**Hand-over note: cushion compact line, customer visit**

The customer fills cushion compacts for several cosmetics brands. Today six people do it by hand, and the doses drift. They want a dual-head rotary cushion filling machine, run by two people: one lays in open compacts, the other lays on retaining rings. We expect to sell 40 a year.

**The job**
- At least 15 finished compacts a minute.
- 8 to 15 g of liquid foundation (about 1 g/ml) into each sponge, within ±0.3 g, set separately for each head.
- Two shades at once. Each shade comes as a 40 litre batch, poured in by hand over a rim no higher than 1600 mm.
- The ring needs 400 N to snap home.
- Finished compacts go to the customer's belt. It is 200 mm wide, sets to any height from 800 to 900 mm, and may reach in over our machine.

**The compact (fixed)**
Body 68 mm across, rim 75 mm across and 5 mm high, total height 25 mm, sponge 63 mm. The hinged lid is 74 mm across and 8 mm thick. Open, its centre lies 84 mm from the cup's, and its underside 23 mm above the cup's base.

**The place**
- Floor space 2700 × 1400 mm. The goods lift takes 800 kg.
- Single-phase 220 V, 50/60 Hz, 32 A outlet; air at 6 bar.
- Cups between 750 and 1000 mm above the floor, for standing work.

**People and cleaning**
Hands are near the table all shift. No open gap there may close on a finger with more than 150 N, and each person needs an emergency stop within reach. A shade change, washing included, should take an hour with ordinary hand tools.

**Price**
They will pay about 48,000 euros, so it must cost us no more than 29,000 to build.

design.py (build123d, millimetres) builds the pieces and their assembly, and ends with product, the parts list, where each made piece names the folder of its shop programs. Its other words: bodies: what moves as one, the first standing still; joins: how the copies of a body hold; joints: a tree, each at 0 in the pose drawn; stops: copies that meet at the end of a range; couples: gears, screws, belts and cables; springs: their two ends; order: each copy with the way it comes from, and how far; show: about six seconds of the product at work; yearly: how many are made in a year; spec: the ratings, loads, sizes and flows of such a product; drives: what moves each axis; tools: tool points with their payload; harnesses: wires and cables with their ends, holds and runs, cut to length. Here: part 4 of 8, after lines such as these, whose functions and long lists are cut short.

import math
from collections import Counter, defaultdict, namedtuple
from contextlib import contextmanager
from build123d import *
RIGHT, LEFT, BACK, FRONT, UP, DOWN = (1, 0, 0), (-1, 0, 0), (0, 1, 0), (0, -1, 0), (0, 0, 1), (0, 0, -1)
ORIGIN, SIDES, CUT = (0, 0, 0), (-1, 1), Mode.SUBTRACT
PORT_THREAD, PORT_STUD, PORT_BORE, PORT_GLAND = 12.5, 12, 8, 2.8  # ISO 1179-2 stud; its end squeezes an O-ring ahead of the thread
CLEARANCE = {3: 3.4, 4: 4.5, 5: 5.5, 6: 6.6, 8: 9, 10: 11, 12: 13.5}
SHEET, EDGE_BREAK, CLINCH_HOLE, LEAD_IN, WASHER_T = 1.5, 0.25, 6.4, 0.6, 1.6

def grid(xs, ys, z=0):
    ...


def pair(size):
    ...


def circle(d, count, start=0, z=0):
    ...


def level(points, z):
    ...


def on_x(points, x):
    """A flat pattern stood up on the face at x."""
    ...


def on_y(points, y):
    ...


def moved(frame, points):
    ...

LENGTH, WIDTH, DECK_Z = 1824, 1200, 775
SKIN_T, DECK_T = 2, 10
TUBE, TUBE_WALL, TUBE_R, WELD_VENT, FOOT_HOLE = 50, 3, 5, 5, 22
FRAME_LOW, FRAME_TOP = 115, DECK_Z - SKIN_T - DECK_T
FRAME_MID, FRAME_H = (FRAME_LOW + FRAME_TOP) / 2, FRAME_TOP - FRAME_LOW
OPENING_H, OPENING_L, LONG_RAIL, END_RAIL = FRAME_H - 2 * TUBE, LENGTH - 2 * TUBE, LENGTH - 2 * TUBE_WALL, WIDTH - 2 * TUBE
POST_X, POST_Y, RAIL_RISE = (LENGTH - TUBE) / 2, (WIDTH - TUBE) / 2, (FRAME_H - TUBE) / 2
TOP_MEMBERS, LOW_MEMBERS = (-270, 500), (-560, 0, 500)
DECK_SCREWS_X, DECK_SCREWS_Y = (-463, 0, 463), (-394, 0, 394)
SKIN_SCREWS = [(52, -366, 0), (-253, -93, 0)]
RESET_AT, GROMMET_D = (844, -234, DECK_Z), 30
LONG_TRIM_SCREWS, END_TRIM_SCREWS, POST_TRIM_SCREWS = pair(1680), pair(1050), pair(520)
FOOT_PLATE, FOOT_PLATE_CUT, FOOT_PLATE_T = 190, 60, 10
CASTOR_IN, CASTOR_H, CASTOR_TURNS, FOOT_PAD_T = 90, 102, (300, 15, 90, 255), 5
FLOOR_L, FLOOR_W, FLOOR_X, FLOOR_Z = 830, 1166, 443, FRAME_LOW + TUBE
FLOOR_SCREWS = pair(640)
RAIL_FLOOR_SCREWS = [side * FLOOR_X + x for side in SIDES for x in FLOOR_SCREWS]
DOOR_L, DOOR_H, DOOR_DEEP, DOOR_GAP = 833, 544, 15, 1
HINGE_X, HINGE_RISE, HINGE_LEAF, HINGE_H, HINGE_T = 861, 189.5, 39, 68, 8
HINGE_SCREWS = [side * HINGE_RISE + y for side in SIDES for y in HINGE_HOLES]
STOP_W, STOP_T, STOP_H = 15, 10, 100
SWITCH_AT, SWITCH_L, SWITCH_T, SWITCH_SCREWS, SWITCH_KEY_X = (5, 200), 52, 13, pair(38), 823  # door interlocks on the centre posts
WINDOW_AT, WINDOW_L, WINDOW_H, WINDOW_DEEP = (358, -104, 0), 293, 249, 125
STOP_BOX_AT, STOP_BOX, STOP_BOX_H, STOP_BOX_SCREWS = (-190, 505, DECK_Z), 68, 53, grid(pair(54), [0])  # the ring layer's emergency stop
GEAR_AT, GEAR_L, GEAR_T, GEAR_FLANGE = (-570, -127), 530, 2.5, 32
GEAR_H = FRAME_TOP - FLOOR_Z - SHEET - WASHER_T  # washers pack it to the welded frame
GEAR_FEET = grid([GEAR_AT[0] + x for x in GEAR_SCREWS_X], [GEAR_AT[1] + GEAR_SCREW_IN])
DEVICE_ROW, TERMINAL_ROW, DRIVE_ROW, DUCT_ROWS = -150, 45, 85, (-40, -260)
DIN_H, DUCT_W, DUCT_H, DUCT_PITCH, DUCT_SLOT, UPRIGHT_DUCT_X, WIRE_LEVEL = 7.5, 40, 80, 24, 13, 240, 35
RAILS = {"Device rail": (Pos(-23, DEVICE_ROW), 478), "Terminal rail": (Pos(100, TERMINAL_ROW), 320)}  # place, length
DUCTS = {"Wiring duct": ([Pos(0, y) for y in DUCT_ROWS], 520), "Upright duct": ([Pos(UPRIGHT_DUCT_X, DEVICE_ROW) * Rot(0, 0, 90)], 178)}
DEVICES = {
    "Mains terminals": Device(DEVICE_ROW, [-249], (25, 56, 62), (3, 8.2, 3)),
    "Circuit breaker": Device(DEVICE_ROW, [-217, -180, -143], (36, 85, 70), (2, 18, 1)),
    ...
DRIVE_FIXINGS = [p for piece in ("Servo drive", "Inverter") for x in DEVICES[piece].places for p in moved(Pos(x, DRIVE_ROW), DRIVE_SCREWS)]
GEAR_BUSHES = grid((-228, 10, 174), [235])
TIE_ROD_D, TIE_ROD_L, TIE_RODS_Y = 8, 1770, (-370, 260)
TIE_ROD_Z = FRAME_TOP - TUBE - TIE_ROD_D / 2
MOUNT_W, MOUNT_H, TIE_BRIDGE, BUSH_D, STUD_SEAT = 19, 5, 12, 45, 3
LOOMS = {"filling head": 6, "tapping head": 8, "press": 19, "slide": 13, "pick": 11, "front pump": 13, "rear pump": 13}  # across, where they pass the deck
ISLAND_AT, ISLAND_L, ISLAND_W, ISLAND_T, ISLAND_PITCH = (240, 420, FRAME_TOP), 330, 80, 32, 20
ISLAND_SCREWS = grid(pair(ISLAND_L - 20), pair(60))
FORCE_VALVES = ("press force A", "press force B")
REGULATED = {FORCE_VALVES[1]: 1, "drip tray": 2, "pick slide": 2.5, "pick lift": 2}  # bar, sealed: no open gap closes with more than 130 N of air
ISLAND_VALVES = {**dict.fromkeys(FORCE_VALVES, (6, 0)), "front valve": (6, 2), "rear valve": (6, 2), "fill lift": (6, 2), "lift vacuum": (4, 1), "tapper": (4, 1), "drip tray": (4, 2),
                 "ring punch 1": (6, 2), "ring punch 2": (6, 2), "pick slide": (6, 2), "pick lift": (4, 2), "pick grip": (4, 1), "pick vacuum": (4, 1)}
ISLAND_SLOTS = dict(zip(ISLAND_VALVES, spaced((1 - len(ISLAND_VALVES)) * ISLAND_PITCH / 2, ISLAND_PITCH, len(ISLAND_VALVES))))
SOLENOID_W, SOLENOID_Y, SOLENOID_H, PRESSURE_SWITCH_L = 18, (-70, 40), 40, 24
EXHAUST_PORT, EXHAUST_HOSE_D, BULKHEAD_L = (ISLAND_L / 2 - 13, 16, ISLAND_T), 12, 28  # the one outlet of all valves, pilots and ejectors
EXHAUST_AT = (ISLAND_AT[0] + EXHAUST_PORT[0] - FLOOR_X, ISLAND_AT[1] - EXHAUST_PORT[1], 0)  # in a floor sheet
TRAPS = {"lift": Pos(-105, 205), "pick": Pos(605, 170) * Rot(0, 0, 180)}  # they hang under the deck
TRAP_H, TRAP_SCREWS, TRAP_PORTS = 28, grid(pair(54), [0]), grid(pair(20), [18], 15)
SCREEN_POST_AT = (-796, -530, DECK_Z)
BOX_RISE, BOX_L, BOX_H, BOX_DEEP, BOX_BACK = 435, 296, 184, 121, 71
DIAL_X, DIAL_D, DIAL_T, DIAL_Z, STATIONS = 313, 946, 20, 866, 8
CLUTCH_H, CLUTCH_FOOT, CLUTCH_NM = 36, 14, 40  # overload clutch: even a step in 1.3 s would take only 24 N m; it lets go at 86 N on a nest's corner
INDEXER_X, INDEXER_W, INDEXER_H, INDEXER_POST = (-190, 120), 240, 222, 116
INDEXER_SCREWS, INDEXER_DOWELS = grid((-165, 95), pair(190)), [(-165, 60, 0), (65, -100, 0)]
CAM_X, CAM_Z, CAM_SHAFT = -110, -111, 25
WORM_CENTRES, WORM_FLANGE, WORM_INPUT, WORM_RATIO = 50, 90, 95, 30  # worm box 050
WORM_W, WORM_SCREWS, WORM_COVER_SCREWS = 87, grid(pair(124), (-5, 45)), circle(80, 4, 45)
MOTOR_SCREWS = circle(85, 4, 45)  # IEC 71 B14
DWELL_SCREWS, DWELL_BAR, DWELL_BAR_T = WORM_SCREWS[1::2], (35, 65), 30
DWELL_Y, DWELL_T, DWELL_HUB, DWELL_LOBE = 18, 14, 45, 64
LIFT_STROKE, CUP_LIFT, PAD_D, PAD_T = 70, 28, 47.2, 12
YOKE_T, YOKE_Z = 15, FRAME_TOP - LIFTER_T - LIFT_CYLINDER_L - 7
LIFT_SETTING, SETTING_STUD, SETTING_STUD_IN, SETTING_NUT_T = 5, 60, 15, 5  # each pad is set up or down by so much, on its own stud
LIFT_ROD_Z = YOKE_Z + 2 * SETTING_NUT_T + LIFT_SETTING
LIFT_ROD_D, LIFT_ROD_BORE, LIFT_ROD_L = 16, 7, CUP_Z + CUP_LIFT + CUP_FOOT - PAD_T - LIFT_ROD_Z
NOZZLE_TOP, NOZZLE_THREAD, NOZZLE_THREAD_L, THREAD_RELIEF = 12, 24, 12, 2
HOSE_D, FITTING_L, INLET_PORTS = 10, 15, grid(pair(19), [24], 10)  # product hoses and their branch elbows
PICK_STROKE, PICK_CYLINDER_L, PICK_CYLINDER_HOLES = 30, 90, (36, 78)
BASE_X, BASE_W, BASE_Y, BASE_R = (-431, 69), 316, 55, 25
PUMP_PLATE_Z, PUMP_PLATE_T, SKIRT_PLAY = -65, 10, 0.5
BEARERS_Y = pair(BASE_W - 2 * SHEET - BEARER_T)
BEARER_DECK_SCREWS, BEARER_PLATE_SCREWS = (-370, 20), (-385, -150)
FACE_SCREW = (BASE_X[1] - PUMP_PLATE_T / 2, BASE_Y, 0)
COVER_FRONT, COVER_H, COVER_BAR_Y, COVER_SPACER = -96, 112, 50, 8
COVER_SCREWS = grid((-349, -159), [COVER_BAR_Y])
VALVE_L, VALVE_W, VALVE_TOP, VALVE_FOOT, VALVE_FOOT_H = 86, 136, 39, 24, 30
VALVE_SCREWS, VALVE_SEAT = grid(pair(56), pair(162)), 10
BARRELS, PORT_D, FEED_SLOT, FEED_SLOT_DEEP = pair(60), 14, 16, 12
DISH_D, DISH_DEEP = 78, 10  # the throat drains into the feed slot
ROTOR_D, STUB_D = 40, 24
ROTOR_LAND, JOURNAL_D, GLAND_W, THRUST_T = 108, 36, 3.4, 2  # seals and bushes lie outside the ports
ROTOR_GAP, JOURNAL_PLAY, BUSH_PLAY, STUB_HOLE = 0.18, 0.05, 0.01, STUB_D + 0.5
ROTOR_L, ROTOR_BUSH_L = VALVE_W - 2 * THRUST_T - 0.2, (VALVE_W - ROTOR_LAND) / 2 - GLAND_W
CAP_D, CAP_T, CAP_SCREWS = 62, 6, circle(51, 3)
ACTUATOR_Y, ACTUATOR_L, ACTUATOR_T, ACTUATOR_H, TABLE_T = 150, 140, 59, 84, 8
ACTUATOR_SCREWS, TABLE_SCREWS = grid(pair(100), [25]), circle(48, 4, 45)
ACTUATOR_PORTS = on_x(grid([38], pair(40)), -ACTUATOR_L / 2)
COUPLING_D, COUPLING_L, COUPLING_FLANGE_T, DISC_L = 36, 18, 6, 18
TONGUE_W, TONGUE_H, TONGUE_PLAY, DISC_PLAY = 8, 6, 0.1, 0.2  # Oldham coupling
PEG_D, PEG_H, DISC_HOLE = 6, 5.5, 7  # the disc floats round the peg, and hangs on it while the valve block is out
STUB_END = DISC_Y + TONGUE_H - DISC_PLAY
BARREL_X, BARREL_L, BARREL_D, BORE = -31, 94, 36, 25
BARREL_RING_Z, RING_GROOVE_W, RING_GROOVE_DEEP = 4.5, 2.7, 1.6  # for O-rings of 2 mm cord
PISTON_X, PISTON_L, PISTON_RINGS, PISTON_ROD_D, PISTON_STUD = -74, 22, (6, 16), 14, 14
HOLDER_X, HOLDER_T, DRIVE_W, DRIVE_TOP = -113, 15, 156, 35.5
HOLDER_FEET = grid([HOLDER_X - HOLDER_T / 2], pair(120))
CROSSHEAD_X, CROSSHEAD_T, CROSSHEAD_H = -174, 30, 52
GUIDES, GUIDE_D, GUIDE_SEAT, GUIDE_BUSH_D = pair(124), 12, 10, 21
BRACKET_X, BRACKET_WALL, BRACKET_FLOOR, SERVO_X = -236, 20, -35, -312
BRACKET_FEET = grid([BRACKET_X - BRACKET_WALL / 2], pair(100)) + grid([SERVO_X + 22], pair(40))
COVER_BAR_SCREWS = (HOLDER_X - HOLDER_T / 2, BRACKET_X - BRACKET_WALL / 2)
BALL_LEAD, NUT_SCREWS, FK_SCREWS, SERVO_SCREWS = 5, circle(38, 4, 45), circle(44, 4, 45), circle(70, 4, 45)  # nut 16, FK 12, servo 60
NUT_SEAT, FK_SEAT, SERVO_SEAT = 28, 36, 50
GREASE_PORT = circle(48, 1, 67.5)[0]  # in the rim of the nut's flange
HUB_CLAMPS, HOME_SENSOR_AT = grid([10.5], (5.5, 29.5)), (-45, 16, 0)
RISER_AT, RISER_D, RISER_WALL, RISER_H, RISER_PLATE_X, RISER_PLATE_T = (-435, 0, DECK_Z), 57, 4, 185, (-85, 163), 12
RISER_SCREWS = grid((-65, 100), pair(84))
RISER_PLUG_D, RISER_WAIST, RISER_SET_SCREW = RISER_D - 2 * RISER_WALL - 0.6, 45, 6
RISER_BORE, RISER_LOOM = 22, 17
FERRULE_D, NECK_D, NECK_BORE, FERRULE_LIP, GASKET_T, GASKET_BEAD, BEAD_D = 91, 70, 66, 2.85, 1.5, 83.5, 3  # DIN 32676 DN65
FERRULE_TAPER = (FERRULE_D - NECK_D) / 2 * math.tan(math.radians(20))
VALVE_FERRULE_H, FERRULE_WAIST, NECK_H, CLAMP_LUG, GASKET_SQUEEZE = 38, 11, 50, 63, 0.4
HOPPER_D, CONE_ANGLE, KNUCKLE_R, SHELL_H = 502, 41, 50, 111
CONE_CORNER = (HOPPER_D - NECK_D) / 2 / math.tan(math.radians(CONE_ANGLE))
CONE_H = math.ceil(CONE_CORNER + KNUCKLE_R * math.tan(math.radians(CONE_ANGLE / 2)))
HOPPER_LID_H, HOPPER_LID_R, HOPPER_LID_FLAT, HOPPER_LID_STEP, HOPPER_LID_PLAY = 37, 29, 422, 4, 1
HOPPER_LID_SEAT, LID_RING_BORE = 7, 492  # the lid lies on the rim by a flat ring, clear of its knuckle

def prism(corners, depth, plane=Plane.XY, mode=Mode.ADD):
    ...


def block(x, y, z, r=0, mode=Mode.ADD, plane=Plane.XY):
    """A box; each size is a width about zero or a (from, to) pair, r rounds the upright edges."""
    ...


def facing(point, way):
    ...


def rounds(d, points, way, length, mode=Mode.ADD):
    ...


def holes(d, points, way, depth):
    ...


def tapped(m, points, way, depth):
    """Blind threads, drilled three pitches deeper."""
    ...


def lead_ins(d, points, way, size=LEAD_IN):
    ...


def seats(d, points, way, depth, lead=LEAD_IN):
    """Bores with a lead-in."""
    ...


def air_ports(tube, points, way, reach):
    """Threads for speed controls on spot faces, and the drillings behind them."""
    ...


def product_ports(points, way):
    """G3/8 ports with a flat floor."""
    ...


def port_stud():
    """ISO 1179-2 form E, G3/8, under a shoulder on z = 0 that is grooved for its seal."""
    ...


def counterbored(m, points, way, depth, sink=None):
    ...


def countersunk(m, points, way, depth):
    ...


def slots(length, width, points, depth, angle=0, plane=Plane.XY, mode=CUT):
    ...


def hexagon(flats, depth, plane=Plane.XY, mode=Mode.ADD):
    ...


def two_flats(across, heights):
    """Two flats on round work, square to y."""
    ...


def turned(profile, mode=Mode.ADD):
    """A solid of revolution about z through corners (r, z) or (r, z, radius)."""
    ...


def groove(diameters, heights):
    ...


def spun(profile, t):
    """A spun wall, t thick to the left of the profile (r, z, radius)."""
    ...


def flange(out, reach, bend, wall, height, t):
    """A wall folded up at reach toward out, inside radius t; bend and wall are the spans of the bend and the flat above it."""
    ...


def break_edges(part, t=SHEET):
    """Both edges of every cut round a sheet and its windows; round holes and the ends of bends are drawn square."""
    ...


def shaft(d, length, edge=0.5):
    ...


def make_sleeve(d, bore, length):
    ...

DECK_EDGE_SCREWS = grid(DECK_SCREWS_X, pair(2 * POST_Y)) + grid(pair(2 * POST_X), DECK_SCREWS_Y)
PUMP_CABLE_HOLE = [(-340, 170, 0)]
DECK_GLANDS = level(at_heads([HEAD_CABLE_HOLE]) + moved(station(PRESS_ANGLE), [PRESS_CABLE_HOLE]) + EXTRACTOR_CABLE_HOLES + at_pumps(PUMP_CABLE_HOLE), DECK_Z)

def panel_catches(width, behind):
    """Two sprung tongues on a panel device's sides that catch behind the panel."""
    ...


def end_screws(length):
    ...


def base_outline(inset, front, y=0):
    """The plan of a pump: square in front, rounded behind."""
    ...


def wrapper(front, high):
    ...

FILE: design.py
def make_pump_plate():
    """All holes go through, so that it is turned over for the second pump."""
    with BuildPart() as part:
        prism(base_outline(SHEET + SKIRT_PLAY, BASE_X[1], BASE_Y), PUMP_PLATE_T)
        for d, points in (
            (CLEARANCE[6], grid(BEARER_PLATE_SCREWS, [BASE_Y + y for y in BEARERS_Y]) + HOLDER_FEET + BRACKET_FEET),
            (CLEARANCE[5], [FACE_SCREW]),
            (CLEARANCE[8], moved(Pos(0, ACTUATOR_Y), ACTUATOR_SCREWS)),
            (8, VALVE_SCREWS),
            (BUSH_D, PUMP_CABLE_HOLE),
        ):
            holes(d, level(points, -PUMP_PLATE_T / 2), UP, PUMP_PLATE_T)
    return part.part


def make_dose_counter():
    with BuildPart() as part:
        block(48, 48, (-4, 0), 2)
        block(36, (0, 18), (-4, -3), 1, CUT)
        rounds(6, grid((-13, 0, 13), [-12], -4), DOWN, 1)
        block(45, 45, (0, 70), 3)
        panel_catches(45, PUMP_PLATE_T)
    return part.part


def make_cover_band(deburred=True):
    with BuildPart() as part:
        wrapper(COVER_FRONT - 2 * SHEET, COVER_H - SHEET)
        if deburred:
            break_edges(part)
    return part.part


def make_front_cover_top(deburred=True):
    """Drawn upside down, as it is folded; the wall toward the valve is notched over the barrels. Its welded edges stay square."""
    with BuildPart() as part:
        prism(base_outline(0, COVER_FRONT - 2 * SHEET), (0, SHEET))
        flange(RIGHT, COVER_FRONT, BASE_W, BASE_W, COVER_H, SHEET)
        notches = grid([BASE_Y - y for y in BARRELS], [COVER_H])
        slots(BARREL_D + 4 - 2 * PUMP_PLATE_Z, BARREL_D + 4, notches, (COVER_FRONT - SHEET, COVER_FRONT), 90, Plane.YZ)
        (x0, y, _), (x1, _, _) = COVER_SCREWS
        holes(CLEARANCE[6], grid((x0, x1), [BASE_Y - y]), UP, SHEET)
        slots(x1 - x0 - 30, 3, [((x0 + x1) / 2, BASE_Y - y)], (0, SHEET))
        if deburred:
            break_edges(part)
    return part.part


def make_rear_cover_top(deburred=True):
    with BuildPart() as part:
        add(make_front_cover_top(deburred))
        mirror(about=Plane.XZ, mode=Mode.REPLACE)
    return part.part


def make_cover_bar():
    with BuildPart() as part:
        block((COVER_SCREWS[0][0] - 12, HOLDER_X), 20, (0, 10))
        holes(6, grid([p[0] for p in COVER_SCREWS], [0]), UP, 10)
        countersunk(6, grid(COVER_BAR_SCREWS, [0], 10), DOWN, 10)
    return part.part


def make_valve_body(dished=True):
    """The origin is the middle of the rotor's bore."""
    foot = PUMP_PLATE_Z
    with BuildPart() as part:
        block(VALVE_L, VALVE_W, (foot, VALVE_TOP))
        block(VALVE_L, VALVE_W + 2 * VALVE_FOOT, (foot, foot + VALVE_FOOT_H), 3)
        for x, y, _ in VALVE_SCREWS:  # notches for the screw heads
            block((x - 11, x + 11), (foot + VALVE_SEAT, 0), (math.copysign(VALVE_W / 2 + 4, y), 2 * y), 4.5, CUT, Plane.XZ)
        holes(CLEARANCE[8], level(VALVE_SCREWS, foot), UP, VALVE_SEAT)
        holes(8, grid([0], pair(VALVE_W + VALVE_FOOT), foot), UP, VALVE_FOOT_H)  # jacking threads
        holes(ROTOR_D, [(0, -VALVE_W / 2, 0)], BACK, VALVE_W)
        slots(BARRELS[1] * 2 + FEED_SLOT, FEED_SLOT, [ORIGIN], (VALVE_TOP - FEED_SLOT_DEEP, VALVE_TOP), 90)  # feeds both barrels
        if dished:
            with Locations((0, 0, VALVE_TOP - DISH_DEEP / 2)):
                Cone(PORT_D / 2, DISH_D / 2, DISH_DEEP, mode=CUT)
        holes(PORT_D, grid([0], BARRELS), UP, VALVE_TOP)
        holes(PORT_D, grid([0], BARRELS), LEFT, VALVE_L / 2)
        holes(PORT_BORE, grid([0], BARRELS), RIGHT, VALVE_L / 2)
        seats(BARREL_D, grid([-VALVE_L / 2], BARRELS), RIGHT, VALVE_L / 2 + BARREL_X, 1)
        product_ports(grid([VALVE_L / 2], BARRELS), LEFT)
        for side in SIDES:
            lead_ins(ROTOR_D, [(0, side * VALVE_W / 2, 0)], (0, -side, 0), 1)
            tapped(3, on_y(CAP_SCREWS, side * VALVE_W / 2), (0, -side, 0), 8)
    return part.part

def make_valve_rotor():
    """Along z, its stub upward. Each T passage joins hopper and barrel, or, a quarter turn on, barrel and outlet."""
    r, journal, stub = (ROTOR_D - ROTOR_GAP) / 2, (JOURNAL_D - JOURNAL_PLAY) / 2, STUB_D / 2 - 0.02
    end = [(r, ROTOR_LAND / 2 - 0.3), (r - 0.3, ROTOR_LAND / 2), (journal, ROTOR_LAND / 2), (journal, ROTOR_L / 2 - 2), (journal - 0.7, ROTOR_L / 2)]
    with BuildPart() as part:
        turned([(0, -ROTOR_L / 2), *[(u, -z) for u, z in end[::-1]], *end, (stub, ROTOR_L / 2), (stub, STUB_END), (0, STUB_END)])
        holes(PORT_D, [(0, -r, z) for z in BARRELS], BACK, ROTOR_D)
        holes(PORT_D - 1, [(0, 0, z) for z in BARRELS], LEFT, ROTOR_D)
        two_flats(TONGUE_W - TONGUE_PLAY, (STUB_END - TONGUE_H, STUB_END))
        holes(3, [(-STUB_D / 2, 0, STUB_END - 20)], RIGHT, 2)  # timing spot, toward the barrels
    return part.part


def make_rotor_bush():
    """Carries the rotor clear of its bore and backs its O-ring; the face on z = 0 bears on the cap."""
    r, bore = (ROTOR_D - BUSH_PLAY) / 2, JOURNAL_D / 2
    with BuildPart() as part:
        turned([(STUB_HOLE / 2, 0), (r, 0), (r, ROTOR_BUSH_L - 0.3), (r - 0.3, ROTOR_BUSH_L), (bore, ROTOR_BUSH_L), (bore, THRUST_T), (STUB_HOLE / 2, THRUST_T)])
    return part.part


def valve_cap():
    shaft(CAP_D, CAP_T)
    countersunk(3, level(CAP_SCREWS, CAP_T), DOWN, CAP_T)


def make_blind_cap():
    with BuildPart() as part:
        valve_cap()
    return part.part


def make_stub_cap():
    with BuildPart() as part:
        valve_cap()
        holes(STUB_HOLE, [ORIGIN], UP, CAP_T)
    return part.part


def make_valve_coupling():
    with BuildPart() as part:
        rounds(60, [ORIGIN], UP, COUPLING_FLANGE_T)
        rounds(COUPLING_D, [ORIGIN], UP, COUPLING_L)
        rounds(PEG_D, [(0, 0, COUPLING_L)], UP, PEG_H)
        two_flats(TONGUE_W - TONGUE_PLAY, (COUPLING_L - TONGUE_H, COUPLING_L))
        holes(CLEARANCE[5], TABLE_SCREWS, UP, COUPLING_FLANGE_T)
    return part.part


def make_coupling_disc():
    """While the pump draws, the rotor's slot lies along the barrels, so the valve block slides out of both at once."""
    with BuildPart() as part:
        rounds(COUPLING_D, [ORIGIN], UP, DISC_L)
        holes(DISC_HOLE, [ORIGIN], UP, DISC_L)
        block(2 * COUPLING_D, TONGUE_W, (0, TONGUE_H), mode=CUT)
        block(TONGUE_W, 2 * COUPLING_D, (DISC_L - TONGUE_H, DISC_L), mode=CUT)
    return part.part


def make_valve_actuator():
    """Rack-and-pinion rotary table; its face is y = 0, the table toward -y."""
    with BuildPart() as part:
        block(ACTUATOR_L, (0, ACTUATOR_T), ACTUATOR_H)
        for side in SIDES:
            for y in (12, 36, 48):  # switch grooves
                block(ACTUATOR_L, (y - 2.5, y + 2.5), (side * (ACTUATOR_H / 2 - 5), side * ACTUATOR_H / 2), mode=CUT)
            block((side * (ACTUATOR_L / 2 - 3), side * ACTUATOR_L / 2), (9.5, 14.5), ACTUATOR_H, mode=CUT)
            holes(8, level(ACTUATOR_SCREWS, side * ACTUATOR_H / 2), (0, 0, -side), 14)
            hexagon(17, (0, 6), Plane((ACTUATOR_L / 2, 38, side * 20), z_dir=RIGHT))  # end-stop screws
            rounds(10, [(ACTUATOR_L / 2, 38, side * 20)], RIGHT, 20)
        holes(44.1, [ORIGIN], BACK, 40)
        holes(20, [(0, ACTUATOR_T, 0)], FRONT, 4)
        holes(9, grid(pair(96), [ACTUATOR_T]), FRONT, 10)
        air_ports(6, ACTUATOR_PORTS, RIGHT, 14)
    return part.part


def make_actuator_table():
    with BuildPart() as part:
        rounds(44, [(0, 40, 0)], FRONT, 41)
        rounds(66, [(0, -0.5, 0)], FRONT, TABLE_T - 0.5)
        holes(5, on_y(TABLE_SCREWS, -TABLE_T), BACK, 7)
    return part.part


ACTUATOR_BLOCK_H = -PUMP_PLATE_Z - ACTUATOR_H / 2


def make_actuator_block():
    with BuildPart() as part:
        block(ACTUATOR_L - 4, (0, ACTUATOR_T), ACTUATOR_BLOCK_H)
        holes(CLEARANCE[8], level(ACTUATOR_SCREWS, -ACTUATOR_BLOCK_H / 2), UP, ACTUATOR_BLOCK_H)
    return part.part


def make_outlet_fitting():
    with BuildPart() as part:
        rounds(24, [ORIGIN], UP, 4)
        port_stud()
        hexagon(21, (4, FITTING_L))
        holes(HOSE_D, [ORIGIN], UP, FITTING_L)
    return part.part


def ring_groove(bore, z):
    groove((bore - 2 * RING_GROOVE_DEEP, bore), [z + side for side in pair(RING_GROOVE_W)])


def make_barrel():
    """The valve's end is z = 0; the far end has a lead-in for the piston's rings."""
    r = BARREL_D / 2 - 0.03
    with BuildPart() as part:
        turned([(BORE / 2, 0), (r - 0.5, 0), (r, 0.5), (r, BARREL_L), (BORE / 2 + 1, BARREL_L), (BORE / 2, BARREL_L - 3)])
        ring_groove(BARREL_D, BARREL_RING_Z)
    return part.part


def make_piston():
    """Its closed crown is z = 0."""
    with BuildPart() as part:
        shaft(BORE - 0.2, PISTON_L)
        for z in PISTON_RINGS:
            ring_groove(BORE, z)
        tapped(6, [(0, 0, PISTON_L)], DOWN, PISTON_STUD + 1.5)
    return part.part


PISTON_ROD_L = PISTON_X - PISTON_L - CROSSHEAD_X
GUIDE_L = HOLDER_X - HOLDER_T - BRACKET_X + 2 * GUIDE_SEAT


def make_piston_rod():
    with BuildPart() as part:
        shaft(PISTON_ROD_D, PISTON_ROD_L)
        shaft(6, PISTON_ROD_L + PISTON_STUD)
        groove((4.6, 6), (PISTON_ROD_L, PISTON_ROD_L + THREAD_RELIEF))
        tapped(6, [ORIGIN], UP, 13)
    return part.part


def make_barrel_holder():
    """The face toward the valve is x = 0."""
    here = Pos(-HOLDER_X, 0, 0)
    with BuildPart() as part:
        block((-HOLDER_T, 0), DRIVE_W, (PUMP_PLATE_Z, DRIVE_TOP))
        seats(BARREL_D, grid([0], BARRELS), LEFT, HOLDER_X - BARREL_X + BARREL_L)
        holes(BORE + 3, grid([0], BARRELS), LEFT, HOLDER_T)
        seats(GUIDE_D, grid([-HOLDER_T], GUIDES), RIGHT, GUIDE_SEAT)
        tapped(6, moved(here, level(HOLDER_FEET, PUMP_PLATE_Z)), UP, 14)
        tapped(6, grid([-HOLDER_T / 2], pair(2 * COVER_BAR_Y), DRIVE_TOP), DOWN, 13)
    return part.part


def make_crosshead():
    with BuildPart() as part:
        block((-CROSSHEAD_T, 0), DRIVE_W, CROSSHEAD_H)
        seats(NUT_SEAT, [(-CROSSHEAD_T, 0, 0)], RIGHT, CROSSHEAD_T)  # nut housing 16
        tapped(5, on_x(NUT_SCREWS, -CROSSHEAD_T), RIGHT, 13)
        seats(GUIDE_BUSH_D, grid([0], GUIDES), LEFT, CROSSHEAD_T)  # bush seat LM12
        holes(5, grid([-CROSSHEAD_T / 2], GUIDES), UP, CROSSHEAD_H / 2)
        holes(CLEARANCE[6], grid([0], BARRELS), LEFT, CROSSHEAD_T)
    return part.part


def make_guide_rod():
    with BuildPart() as part:
        shaft(GUIDE_D - 0.02, GUIDE_L)
    return part.part


def make_motor_bracket():
    """Bearing wall and motor wall on one foot; the bearing's face is x = 0."""
    here, end = Pos(-BRACKET_X, 0, 0), SERVO_X - BRACKET_X
    with BuildPart() as part:
        block((-BRACKET_WALL, 0), DRIVE_W, (PUMP_PLATE_Z, DRIVE_TOP))
        prism([(-BRACKET_WALL, PUMP_PLATE_Z), (-BRACKET_WALL, BRACKET_FLOOR), (end + 10, BRACKET_FLOOR), (end + 10, 32), (end, 32), (end, PUMP_PLATE_Z)], 64, Plane.XZ)
        seats(FK_SEAT, [ORIGIN], LEFT, BRACKET_WALL)  # FK 12 mount
        holes(4, on_x(FK_SCREWS, 0), LEFT, BRACKET_WALL)
        seats(GUIDE_D, grid([0], GUIDES), LEFT, GUIDE_SEAT)
        holes(8, on_x([HOME_SENSOR_AT], 0), LEFT, BRACKET_WALL)  # sensor M8
        seats(SERVO_SEAT, [(end, 0, 0)], RIGHT, 10)  # servo 60 input
        holes(5, on_x(SERVO_SCREWS, end), RIGHT, 10)
        tapped(6, moved(here, level(BRACKET_FEET, PUMP_PLATE_Z)), UP, 14)
        tapped(6, grid([-BRACKET_WALL / 2], pair(2 * COVER_BAR_Y), DRIVE_TOP), DOWN, 13)
    return part.part


def make_ball_screw():
    """Its shoulder is z = 0, with screw end 12 below it."""
    with BuildPart() as part:
        turned([(0, -51), (5, -51), (5, -36), (6, -36), (6, 0), (8, 0), (8, 95), (0, 95)])
    return part.part


def make_ball_nut():
    with BuildPart() as part:
        rounds(48, [ORIGIN], DOWN, 10)
        block(40, 48, (-10, 0), mode=Mode.INTERSECT)
        rounds(27.96, [ORIGIN], UP, 32)
        holes(16.1, [(0, 0, -10)], UP, 42)
        holes(CLEARANCE[5], NUT_SCREWS + circle(38, 2, 90), DOWN, 10)
        for d, depth in ((6, 6), (2, 17)):
            holes(d, level([GREASE_PORT], -5), -Vector(GREASE_PORT), depth)
    return part.part


def make_screw_bearing():
    with BuildPart() as part:
        block(44, 44, (0, 10), 5)
        rounds(35.98, [ORIGIN], DOWN, 17)
        holes(20.1, [(0, 0, 10)], DOWN, 27)
        holes(26.1, [(0, 0, 4.05)], DOWN, 16.1)
        counterbored(4, level(FK_SCREWS, 10), DOWN, 10)
    return part.part


def make_screw_bearing_ring():
    with BuildPart() as part:
        turned([(6, -17), (10, -17), (10, -12), (13, -12), (13, 4), (10, 4), (10, 10), (6, 10)])
    return part.part


def make_screw_lock_nut():
    with BuildPart() as part:
        block(19, 19, (0, 8), 2)
        holes(12, [ORIGIN], UP, 8)
        hexagon(2, (-2, 0), Plane((9.5, 0, 5), z_dir=RIGHT), CUT)  # its set screw
    return part.part


def make_shaft_coupling():
    with BuildPart() as part:
        turned([(5, 0), (15, 0), (15, 11), (13, 11), (13, 24), (15, 24), (15, 35), (7, 35), (7, 15), (5, 15)])
        for hub in ((0, 14), (21, 35)):
            block((0, 15), 1, hub, mode=CUT)
        holes(6, on_y(HUB_CLAMPS, 3.5), BACK, 12)
        holes(CLEARANCE[3], on_y(HUB_CLAMPS, 0), BACK, 4)
        holes(3, on_y(HUB_CLAMPS, 0), FRONT, 15)
    return part.part


def make_servo():
    """Servo 60; its flange is z = 0, the shaft upward."""
    with BuildPart() as part:
        block(60, 60, (-114, 0), 3)
        for x, y, _ in SERVO_SCREWS:
            block((0.78 * x, 2 * x), (0.78 * y, 2 * y), (-114, -7), 3, CUT)
        rounds(49.98, [ORIGIN], UP, 3)
        block(22, (30, 42), (-108, -70), 2)
        holes(CLEARANCE[5], SERVO_SCREWS, DOWN, 7)
        holes(14.1, [(0, 0, 3)], DOWN, 63)
    return part.part


def make_servo_shaft():
    with BuildPart() as part:
        rounds(14, [(0, 0, -60)], UP, 90)
    return part.part


def make_riser_plate():
    with BuildPart() as part:
        block(RISER_PLATE_X, 118, (0, RISER_PLATE_T), 8)
        holes(45, [ORIGIN], UP, RISER_PLATE_T)
        holes(CLEARANCE[6], RISER_SCREWS, UP, RISER_PLATE_T)
    return part.part


def make_riser_tube():
    with BuildPart() as part:
        rounds(RISER_D, [ORIGIN], UP, RISER_H)
        holes(RISER_D - 2 * RISER_WALL, [ORIGIN], UP, RISER_H)
        holes(5, [(0, 0, RISER_H - RISER_SET_SCREW)], LEFT, RISER_D / 2)
    return part.part


def make_riser_cap():
    r = RISER_D / 2
    with BuildPart() as part:
        turned([(RISER_BORE / 2, -12), (RISER_PLUG_D / 2, -12), (RISER_PLUG_D / 2, 0), (r, 0), (r, 5, 2), (18, 5), (18, 12, 2), (RISER_BORE / 2, 12, 2)])
        groove((RISER_WAIST, RISER_PLUG_D), (-RISER_SET_SCREW - 3, 3 - RISER_SET_SCREW))
    return part.part


def make_riser_seal():
    """Shuts the cap's bore. It has a hole for each line; they are drawn as one."""
    return make_sleeve(RISER_BORE + 1, RISER_LOOM, 10)


# ---------------------------------------------------------------- hoppers
def ferrule(rest):
    """A clamp face on z = 0 with the groove for its gasket's bead; rest: the profile beyond the flange."""
    turned([(NECK_BORE / 2, 0), (FERRULE_D / 2, 0), (FERRULE_D / 2, FERRULE_LIP), (NECK_D / 2, FERRULE_LIP + FERRULE_TAPER), *rest])
    Torus(GASKET_BEAD / 2, BEAD_D / 2, mode=CUT)


def make_valve_ferrule():
    with BuildPart() as part:
        ferrule([(NECK_D / 2, FERRULE_WAIST), (43, FERRULE_WAIST), (43, VALVE_FERRULE_H), (DISH_D / 2, VALVE_FERRULE_H), (NECK_BORE / 2, FERRULE_WAIST + 3)])
    return part.part


def make_hopper_neck():
    with BuildPart() as part:
        ferrule([(NECK_D / 2, NECK_H), (30, NECK_H), (NECK_BORE / 2, NECK_H - 12)])
    return part.part


def make_hopper_gasket():
    """Drawn as thick as it is before the clamp squeezes it."""
    low, high = -GASKET_SQUEEZE / 2, GASKET_T + GASKET_SQUEEZE / 2
    with BuildPart() as part:
        turned([(NECK_BORE / 2, low), (FERRULE_D / 2, low), (FERRULE_D / 2, high), (NECK_BORE / 2, high)])
        with Locations((0, 0, low), (0, 0, high)):
            Torus(GASKET_BEAD / 2, BEAD_D / 2)
    return part.part


def clamp_half(side):
    """Half of a hinged clamp band, with its lug; the middle of the gasket is z = 0."""
    lip, slope = GASKET_T / 2 + FERRULE_LIP, math.tan(math.radians(20))
    half = [(FERRULE_D / 2 + 1, lip - slope), (38, lip + (FERRULE_D / 2 - 38) * slope), (38, 9), (55, 5, 2)]
    turned(half + [(c[0], -c[1], *c[2:]) for c in half[::-1]])
    block(120, (0, -side * 60), 20, mode=CUT)
    block((52, 70), (0, side * 11), 12)
    block((0, 70), 2, 20, mode=CUT)


def make_hopper_clamp():
    with BuildPart() as part:
        clamp_half(-1)
        holes(6, [(CLAMP_LUG, 0, 0)], FRONT, 12)
    return part.part


def make_hopper_clamp_jaw():
    with BuildPart() as part:
        clamp_half(1)
        holes(CLEARANCE[6], [(CLAMP_LUG, 0, 0)], BACK, 12)
    return part.part


def make_clamp_wing_screw():
    with BuildPart() as part:
        rounds(6, [ORIGIN], DOWN, 24)
        rounds(12, [ORIGIN], UP, 16)
        block(26, 4, (12, 26), 1.5)
    return part.part


def make_hopper_cone():
    with BuildPart() as part:
        spun([(30, 0, 0), (NECK_D / 2, 0, 4.5), (HOPPER_D / 2, CONE_CORNER, KNUCKLE_R), (HOPPER_D / 2, CONE_H, 0)], SHEET)
    return part.part


def make_hopper_shell():
    return make_sleeve(HOPPER_D, HOPPER_D - 2 * SHEET, SHELL_H)


def make_hopper_lid():
    """Drawn upside down, as it is spun."""
    flat, step, r = HOPPER_LID_FLAT / 2, HOPPER_LID_STEP, HOPPER_D / 2 + HOPPER_LID_PLAY + SHEET
    with BuildPart() as part:
        spun([(0, 0, 0), (flat, 0, 4.5), (flat + 2.4, step, 3), (r, step, HOPPER_LID_R), (r, HOPPER_LID_H, 0)], SHEET)
    return part.part


def make_lid_ring():
    """Its upper edge meets the lid's knuckle."""
    knuckle = HOPPER_LID_R - SHEET
    rise = HOPPER_LID_STEP + HOPPER_LID_R - HOPPER_LID_H + HOPPER_LID_SEAT + SHEET
    return make_sleeve(HOPPER_D + 2 * (HOPPER_LID_PLAY - knuckle + math.sqrt(knuckle**2 - rise**2)), LID_RING_BORE, SHEET)


# ---------------------------------------------------------------- layout, in the order of assembly
PLACES, BODIES, THROTTLES, SCREWS, SWITCHES, GLANDS = defaultdict(list), defaultdict(list), defaultdict(list), {}, {}, {}
JOINS, JOINTS, STOPS, COUPLES, DRIVES, SPRINGS, ORDER = [], [], [], [], [], [], [[]]
WORLD, FLIP = Location(), Rot(180, 0, 0)
TO_RIGHT, TO_LEFT, TO_BACK, TO_FRONT = Rot(0, 90, 0), Rot(0, -90, 0), Rot(-90, 0, 0), Rot(90, 0, 0)  # where a piece's z points
LOWERED, NEXT_CUPS = {"fill lift": -LIFT_STROKE, "filled cup": -CUP_LIFT}, ("next cup 1", "next cup 2")
FINGERS = {n: (f"front finger {n}", f"rear finger {n}") for n in (1, 2)}
STANDARDS = {"Cap": "ISO4762", "Button": "ISO7380", "Sunk": "ISO10642", "Set": "ISO4026"}


def point_of(at, point=ORIGIN):
    return [round(v, 3) for v in moved(at, [point])[0]]


def way_of(at, way):
    return [round(v, 6) for v in (at * Pos(way)).position - at.position]


def place(piece, at, spots=(ORIGIN,), body="frame"):
    """Copies of a piece at spots (points or places) of the frame at; gives their names."""
    names = []
    for spot in spots:
        PLACES[piece].append(at * (spot if isinstance(spot, Location) else Pos(spot)))
        names.append(latest(piece))
    BODIES[body] += names
    return names


def put(names, at=WORLD, way=UP, travel=60):
    ORDER[-1].append({"put": names, "from": way_of(at, way), "travel": travel})
    return names


def fit(piece, at, spots=(ORIGIN,), way=UP, travel=60, body="frame"):
    return put(place(piece, at, spots, body), at, way, travel)


def fit_one(piece, at, spot=ORIGIN, way=UP, travel=60, body="frame"):
    return fit(piece, at, [spot], way, travel, body)[0]


def fit_unit(pieces, at, way=UP, travel=60):
    """The parts of one bought unit, (piece, body) or (piece, body, spot), in one step."""
    return put([place(piece, at, spot or [ORIGIN], body)[0] for piece, body, *spot in pieces], at, way, travel)


def latest(piece):
    return f"{piece}-{len(PLACES[piece])}"


def screws(kind, m, length, at, points, way=UP, body="frame", travel=None):
    """Screws that bear at points, their heads toward way."""
    piece = f"{kind} screw M{m}x{length}"
    SCREWS[piece] = f"{STANDARDS[kind]} M{m}x{length}"
    return fit(piece, at, [facing(p, way) for p in points], way, travel or length + 0.5, body)


def screws_under_deck(m, length, at, points):
    """They come in under the top rails."""
    return screws("Cap", m, length, at, points, DOWN, travel=TUBE + length + 10)


def nuts(piece, at, points, way=UP, travel=12, body="frame"):
    return fit(piece, at, [facing(p, way) for p in points], way, travel, body)


def join(how, names, other):
    JOINS.extend([name, other, how] for name in names)


@contextmanager
def built_aside(name, at=WORLD, way=UP, travel=60, path=None):
    ORDER.append([])
    yield
    steps = ORDER.pop()
    ORDER[-1].append({"group": name, "steps": steps})
    ORDER[-1].append({"put": ["@" + name], **({"path": path} if path else {"from": way_of(at, way), "travel": travel})})


def joint(name, kind, on, at, way, limits=None, **more):
    """The body that moves has the joint's name."""
    JOINTS.append({"name": name, "type": kind, "on": on, "moves": name, "at": point_of(at), "axis": way_of(at, way), **({"range": list(limits)} if limits else {}), **more})


def stop(name, value, *between):
    STOPS.append({"joint": name, "at": value, "between": list(between)})


def air_axis(name, on, at, way, limits, unit, newtons, speed, **more):
    """A slide that an air cylinder drives from one end cap to the other."""
    joint(name, "slide", on, at, way, limits, **more)
    for end in limits:
        stop(name, end, *unit[::-1])
    DRIVES.append({"joint": name, "by": unit, "rated": newtons, "peak": newtons, "speed": speed})


def regulated_pull(name, bore, rod, pistons=1):
    """Newtons on the rod's side, behind the valve's regulator."""
    return round(REGULATED[name] / 10 * pistons * math.pi * (bore**2 - rod**2) / 4)


def frame_of(copy):
    piece, number = copy.rsplit("-", 1)
    return PLACES[piece][int(number) - 1]


def body_of(copy):
    return next(body for body, names in BODIES.items() if copy in names)


def speed_controls(axis, cylinder, ports, ways, outlets, kind="Speed control"):
    """One in each port of a cylinder, in the cylinder's own frame; ways: out of the ports; outlets: where their tubes point."""
    tube, at = ISLAND_VALVES[axis][0], frame_of(cylinder)
    for port, way, outlet in zip(ports, ways, outlets):
        THROTTLES[axis] += fit(f"{kind} {tube}", at, [Plane(port, outlet, way).location], way, 10, body_of(cylinder))


def slot_switch(name, cylinder, point, along, way):
    SWITCHES[name] = fit_one("Slot switch", frame_of(cylinder), Plane(point, along, way).location, way, 10, body_of(cylinder))
    join("clamp", [SWITCHES[name]], cylinder)


def cabinet_side(angle, reach):
    """The frame of one side of the cabinet at half height; outward is -y."""
    return Pos(0, 0, FRAME_MID) * Rot(0, 0, angle) * Pos(0, -reach, 0)


CORNERS = [Pos(x * POST_X, y * POST_Y) * Rot(0, 0, 90 * k) for k, (x, y) in enumerate([(1, -1), (1, 1), (-1, 1), (-1, -1)])]
PANEL, ISLAND = Pos(*GEAR_AT, FRAME_TOP - GEAR_H / 2) * TO_FRONT, Pos(ISLAND_AT) * FLIP
RIGHT_PANEL, LEFT_PANEL = (cabinet_side(angle, LENGTH / 2) * Plane(ORIGIN, x_dir=LEFT, z_dir=BACK).location for angle in (90, 270))
SCREEN_BOX = Pos(SCREEN_POST_AT) * Pos(0, BOX_BACK, BOX_RISE + BOX_H / 2) * TO_FRONT
AIR_BOX = RIGHT_PANEL * Pos(WINDOW_AT) * Pos(0, 0, SHEET + WINDOW_DEEP) * Rot(0, 180, 0)
# Each door's frame lies on its hinge line: x toward the latch, z into the cabinet.
DOORS = {name: cabinet_side(angle, WIDTH / 2) * Plane((side * HINGE_X, 0, 0), x_dir=(-side, 0, 0), z_dir=BACK).location
         for name, angle, side in [("front left", 0, -1), ("front right", 0, 1), ("rear right", 180, -1), ("rear left", 180, 1)]}


def lay_frame():
    """MIG-welded from square tube; the rails are then drilled through deck, floors and trims as templates, and all is powder coated."""
    posts = fit("Corner post", Pos(0, 0, FRAME_MID), [at * Location(ORIGIN, (1, -1, 0), 180 * k) for k, at in enumerate(CORNERS)])
    rails = []
    for k, (piece, reach) in enumerate([("Long rail", POST_Y), ("End rail", POST_X)] * 2):
        rails.append(fit(piece, cabinet_side(90 * k, reach), [Rot(0, turn, 0) * Pos(0, 0, RAIL_RISE) for turn in (0, 180)], FRONT))
    for k in (0, 2):  # the long rails run through the corners, and the posts stand between them
        for tier, rail in enumerate(rails[k]):
            caps = [fit_one("Rail cap", frame_of(rail), facing((side * LONG_RAIL / 2, 0, 0), (side, 0, 0)), (side, 0, 0)) for side in SIDES]
            join("weld", [posts[k], posts[k - 1], rails[1][tier], rails[3][tier], *caps], rail)
    for tier, places in ((1, LOW_MEMBERS), (0, TOP_MEMBERS)):
        members = fit("Cross member", Pos(0, 0, FRAME_MID + (1 - 2 * tier) * RAIL_RISE), [Pos(x, 0) * Rot(0, 0, 90) for x in places])
        join("weld", members, rails[0][tier])
        join("weld", members, rails[2][tier])
    for k in (0, 2):
        post = fit_one("Centre post", cabinet_side(90 * k, POST_Y), way=FRONT)
        join("weld", rails[k], post)
        for at in list(DOORS.values())[k:k + 2]:
            join("weld", fit("Door stop", at, [(HINGE_X - (TUBE + STOP_W) / 2, 0, DOOR_DEEP)], DOWN), post)
    for rod in fit("Tie rod", WORLD, grid([0], TIE_RODS_Y, TIE_ROD_Z), RIGHT, LENGTH):
        join("weld", [rails[1][0], rails[3][0], *members], rod)
    for k, at in enumerate(CORNERS):
        plate = fit_one("Foot plate", at, (0, 0, FRAME_LOW - FOOT_PLATE_T), DOWN)
        join("weld", [rails[k][1], rails[(k + 1) % 4][1]], plate)


def lay_rivet_nuts():
    """They are set once the frame is coated."""
    face, switch = -TUBE / 2, moved(Pos(SWITCH_AT), grid([0], SWITCH_SCREWS))
    for piece, numbers, m, points, way in (
        ("Corner post", (1, 2, 3, 4), 6, on_y(grid([0], HINGE_SCREWS), face), FRONT),
        ("Long rail", (1, 2, 3, 4), 6, grid(LONG_TRIM_SCREWS, [face]), FRONT),
        ("End rail", (1, 2, 3, 4), 6, grid(END_TRIM_SCREWS, [face]), FRONT),
        ("Long rail", (1, 3), 6, grid(DECK_SCREWS_X, [0], -face), UP),
        ("End rail", (1, 3), 6, grid(DECK_SCREWS_Y, [0], -face), UP),
        ("Long rail", (2, 4), 6, grid(RAIL_FLOOR_SCREWS, [0], face), DOWN),
        ("Centre post", (1, 2), 6, on_y(grid([0], POST_TRIM_SCREWS), face), FRONT),
        ("Centre post", (1, 2), 4, on_x(switch, face), LEFT),
        ("Centre post", (1, 2), 4, on_x(switch, -face), RIGHT),
    ):
        for tube in (f"{piece}-{n}" for n in numbers):
            join("crimp", nuts(f"Rivet nut M{m}", frame_of(tube), points, way, 15), tube)


def lay_feet_and_floor():
    under = FRAME_LOW - FOOT_PLATE_T
    nuts("Lock nut M20", WORLD, grid(pair(2 * POST_X), pair(2 * POST_Y), under), DOWN)
    for at in CORNERS:
        fit_unit([("Levelling foot", "frame"), ("Foot pad", "frame")], at, DOWN, 70)
    castors = [Pos(point_of(at, (-CASTOR_IN, CASTOR_IN, under))) * Rot(0, 0, turn) for at, turn in zip(CORNERS, CASTOR_TURNS)]
    fit("Castor", WORLD, castors, DOWN)
    fit("Lock nut M12", Pos(0, 0, FOOT_PLATE_T), castors, travel=12)
    for side in SIDES:
        at = Pos(side * FLOOR_X, 0, FLOOR_Z)
        fit("Floor sheet", at, way=FRONT, travel=WIDTH)
        screws("Button", 6, 16, at, grid(FLOOR_SCREWS, pair(2 * POST_Y), SHEET))
    left, right = (Pos(side * FLOOR_X, 0, FLOOR_Z) * Pos(EXHAUST_AT) for side in SIDES)
    join("press", fit("Floor plug", left, [(0, 0, SHEET)]), "Floor sheet-1")
    fit("Exhaust cleaner", right, way=DOWN, travel=BULKHEAD_L + TUBE + 5)
    nuts("Panel nut M22", right, [(0, 0, SHEET)], travel=BULKHEAD_L + 5)


def lay_door_switches():
    """Each senses the coded key on its shut door, 3 away."""
    for angle in (0, 180):
        for side in SIDES:
            at = cabinet_side(angle, POST_Y) * Plane((side * TUBE / 2, *SWITCH_AT), x_dir=BACK, z_dir=(side, 0, 0)).location
            fit("Door switch", at)
            screws("Cap", 4, 25, at, grid([0], SWITCH_SCREWS, SWITCH_T))


def lay_switchgear():
    fit("Washer M6", WORLD, level(GEAR_FEET, FLOOR_Z + SHEET))
    with built_aside("switchgear", travel=GEAR_H + 10):
        plate = fit_one("Mounting plate", PANEL * FLIP)
        join("press", fit("Cable bush", PANEL, GEAR_BUSHES), plate)
        for piece, (spots, length) in DUCTS.items():
            fit(piece, PANEL, spots)
            screws("Button", 4, 8, PANEL, [p for spot in spots for p in moved(spot, level(end_screws(length), 2))], travel=DUCT_H + 10)
        for piece, (spot, length) in RAILS.items():
            rail = fit_one(piece, PANEL, spot)
            screws("Button", 4, 8, PANEL * spot, level(end_screws(length), 1))
            for name, device in DEVICES.items():
                if device.row == spot.position.Y:
                    join("snap", fit(name, PANEL, grid(device.places, [device.row], DIN_H)), rail)
        for piece in ("Servo drive", "Inverter"):
            fit(piece, PANEL, grid(DEVICES[piece].places, [DRIVE_ROW]), travel=130)
        screws("Button", 4, 8, PANEL, level(DRIVE_FIXINGS, 2))
    screws("Cap", 6, 12, WORLD, level(GEAR_FEET, FRAME_TOP - GEAR_H + GEAR_T))
    nuts("Nut M6", WORLD, level(GEAR_FEET, FLOOR_Z), DOWN)


def lay_deck():
    with built_aside("deck"):  # with its earth stud and tie mounts
        fit("Deck plate", Pos(0, 0, FRAME_TOP))
    fit("Deck skin", Pos(0, 0, DECK_Z - SKIN_T))
    screws("Button", 6, 25, WORLD, level(DECK_EDGE_SCREWS, DECK_Z))
    screws("Button", 6, 10, WORLD, level(SKIN_SCREWS, DECK_Z))
    screws_under_deck(6, 12, WORLD, level(GEAR_FEET, FRAME_TOP - GEAR_T))
    for (loom, across), spot in zip(LOOMS.items(), DECK_GLANDS):
        GLANDS[loom] = fit_one(f"Cable gland {across}", WORLD, spot)
    nuts("Panel nut M32", WORLD, level(DECK_GLANDS, FRAME_TOP), DOWN, 80)
    fit("Reset button", WORLD, [RESET_AT])
    nuts("Panel nut M22", WORLD, level([RESET_AT], FRAME_TOP), DOWN, 80)
    fit_unit([("Stop box", "frame"), ("Stop box button", "frame", (0, 0, STOP_BOX_H))], Pos(STOP_BOX_AT))
    under = Pos(STOP_BOX_AT) * Pos(0, 0, FRAME_TOP - DECK_Z)
    screws_under_deck(4, 20, under, STOP_BOX_SCREWS)
    join("press", fit("Grommet", under, [FLIP], DOWN), "Deck plate-1")
    fit_unit([("Valve island", "frame"), ("Pressure switch", "frame", (ISLAND_SLOTS[FORCE_VALVES[1]], ISLAND_W / 2, ISLAND_T / 2)),
              *[("Force valve", "frame", (ISLAND_SLOTS[name], 0, ISLAND_T)) for name in FORCE_VALVES],
              *[("Island regulator", "frame", (ISLAND_SLOTS[name], 0, ISLAND_T + SOLENOID_H)) for name in REGULATED]], ISLAND, travel=70)
    screws("Cap", 6, 40, ISLAND, level(ISLAND_SCREWS, ISLAND_T), travel=70)
    for spot in TRAPS.values():
        at = Pos(0, 0, FRAME_TOP) * spot * FLIP
        fit_unit([("Vacuum trap", "frame"), ("Trap bowl", "frame", (0, 0, TRAP_H))], at, travel=70)
        screws("Cap", 6, 12, at, level(TRAP_SCREWS, 4), travel=100)

def lay_index_drive():
    at = Pos(DIAL_X, 0, FRAME_TOP)
    cam = at * Pos(CAM_X, 0, CAM_Z)
    box = cam * Pos(0, -INDEXER_W / 2 - WORM_FLANGE, 0)
    motor = box * Pos(WORM_INPUT, 0, -WORM_CENTRES)
    with built_aside("index drive", path=[[0, 0, -175], [0, -760, 0]]):
        fit_unit([("Indexer housing", "frame"), ("Indexer turret", "dial"), ("Indexer cam", "index cam", (CAM_X, 0, CAM_Z))], at)
        join("press", fit("Dowel 10x20", at, level(INDEXER_DOWELS, -11)), "Indexer housing-1")
        fit_unit([("Worm housing", "frame"), ("Worm wheel", "index cam"), ("Worm", "index motor", (0, 0, -WORM_CENTRES))], box, FRONT, 140)
        screws("Cap", 8, 25, box, on_y(WORM_SCREWS, WORM_FLANGE - 10), FRONT)
        cover = box * TO_FRONT * Pos(0, 0, WORM_W / 2)
        fit("Hub cover", cover)
        screws("Button", 6, 10, cover, level(WORM_COVER_SCREWS, 3))
        unit = fit_unit([("Index motor", "frame"), ("Index motor shaft", "index motor")], motor, RIGHT)
        for point in on_x(MOTOR_SCREWS, -10):
            screws("Cap", 6, 20, motor, [point], LEFT)
        end = cam * Pos(0, INDEXER_W / 2, 0)
        fit("Dwell cam", end, [Pos(0, DWELL_Y) * TO_FRONT], BACK, body="index cam")
        screws("Set", 6, 10, end, [(0, DWELL_Y, -DWELL_HUB / 2)], DOWN, "index cam")
        fit("Dwell bar", end, way=BACK)
        screws("Cap", 8, 45, end, on_y(DWELL_SCREWS, DWELL_BAR_T), BACK)
        fit("Dwell sensor", end, [(0, DWELL_Y, DWELL_BAR[1])])
    screws("Cap", 12, 30, at, level(INDEXER_SCREWS, DECK_Z - FRAME_TOP))
    join("press", ["Worm wheel-1"], "Indexer cam-1")
    join("press", ["Worm-1"], "Index motor shaft-1")
    joint("dial", "hinge", "frame", at, DOWN, after={**LOWERED, "pick lift": PICK_STROKE})
    joint("index cam", "hinge", "frame", cam, BACK)
    joint("index motor", "hinge", "frame", motor, RIGHT)
    COUPLES.append({"follows": "index cam", "drive": "dial", "ratio": STATIONS, "between": ["Indexer cam-1", "Indexer turret-1"], "unit": True})
    COUPLES.append({"follows": "index motor", "drive": "index cam", "ratio": WORM_RATIO, "between": ["Worm-1", "Worm wheel-1"], "unit": True})
    # 2.5 N m x 30 x 0.7 at the cam, x 3.4 x 0.85 at its steepest, give the turret 150 N m, of which the clutch passes on its setting; the inverter is set to 467 rpm, one step in 3.9 s
    DRIVES.append({"joint": "dial", "by": unit, "rated": CLUTCH_NM, "peak": CLUTCH_NM, "speed": 12, "brake": True})


def lay_lift_rod(n, at, body):
    """One nut locks the stud in the rod. Two more clamp it to the yoke, at the height at which this lane's cup closes on its rim seal."""
    with built_aside(f"lift rod {n}", at, DOWN, LIFT_ROD_L):
        rod = fit_one("Lift rod", at, (0, 0, LIFT_ROD_Z), body=body)
        screws("Set", 10, SETTING_STUD, at, [(0, 0, LIFT_ROD_Z + SETTING_STUD_IN - SETTING_STUD)], DOWN, body)
        for z in (LIFT_ROD_Z, YOKE_Z + SETTING_NUT_T):
            nuts("Setting nut", at, [(0, 0, z)], DOWN, SETTING_STUD, body)
    return rod
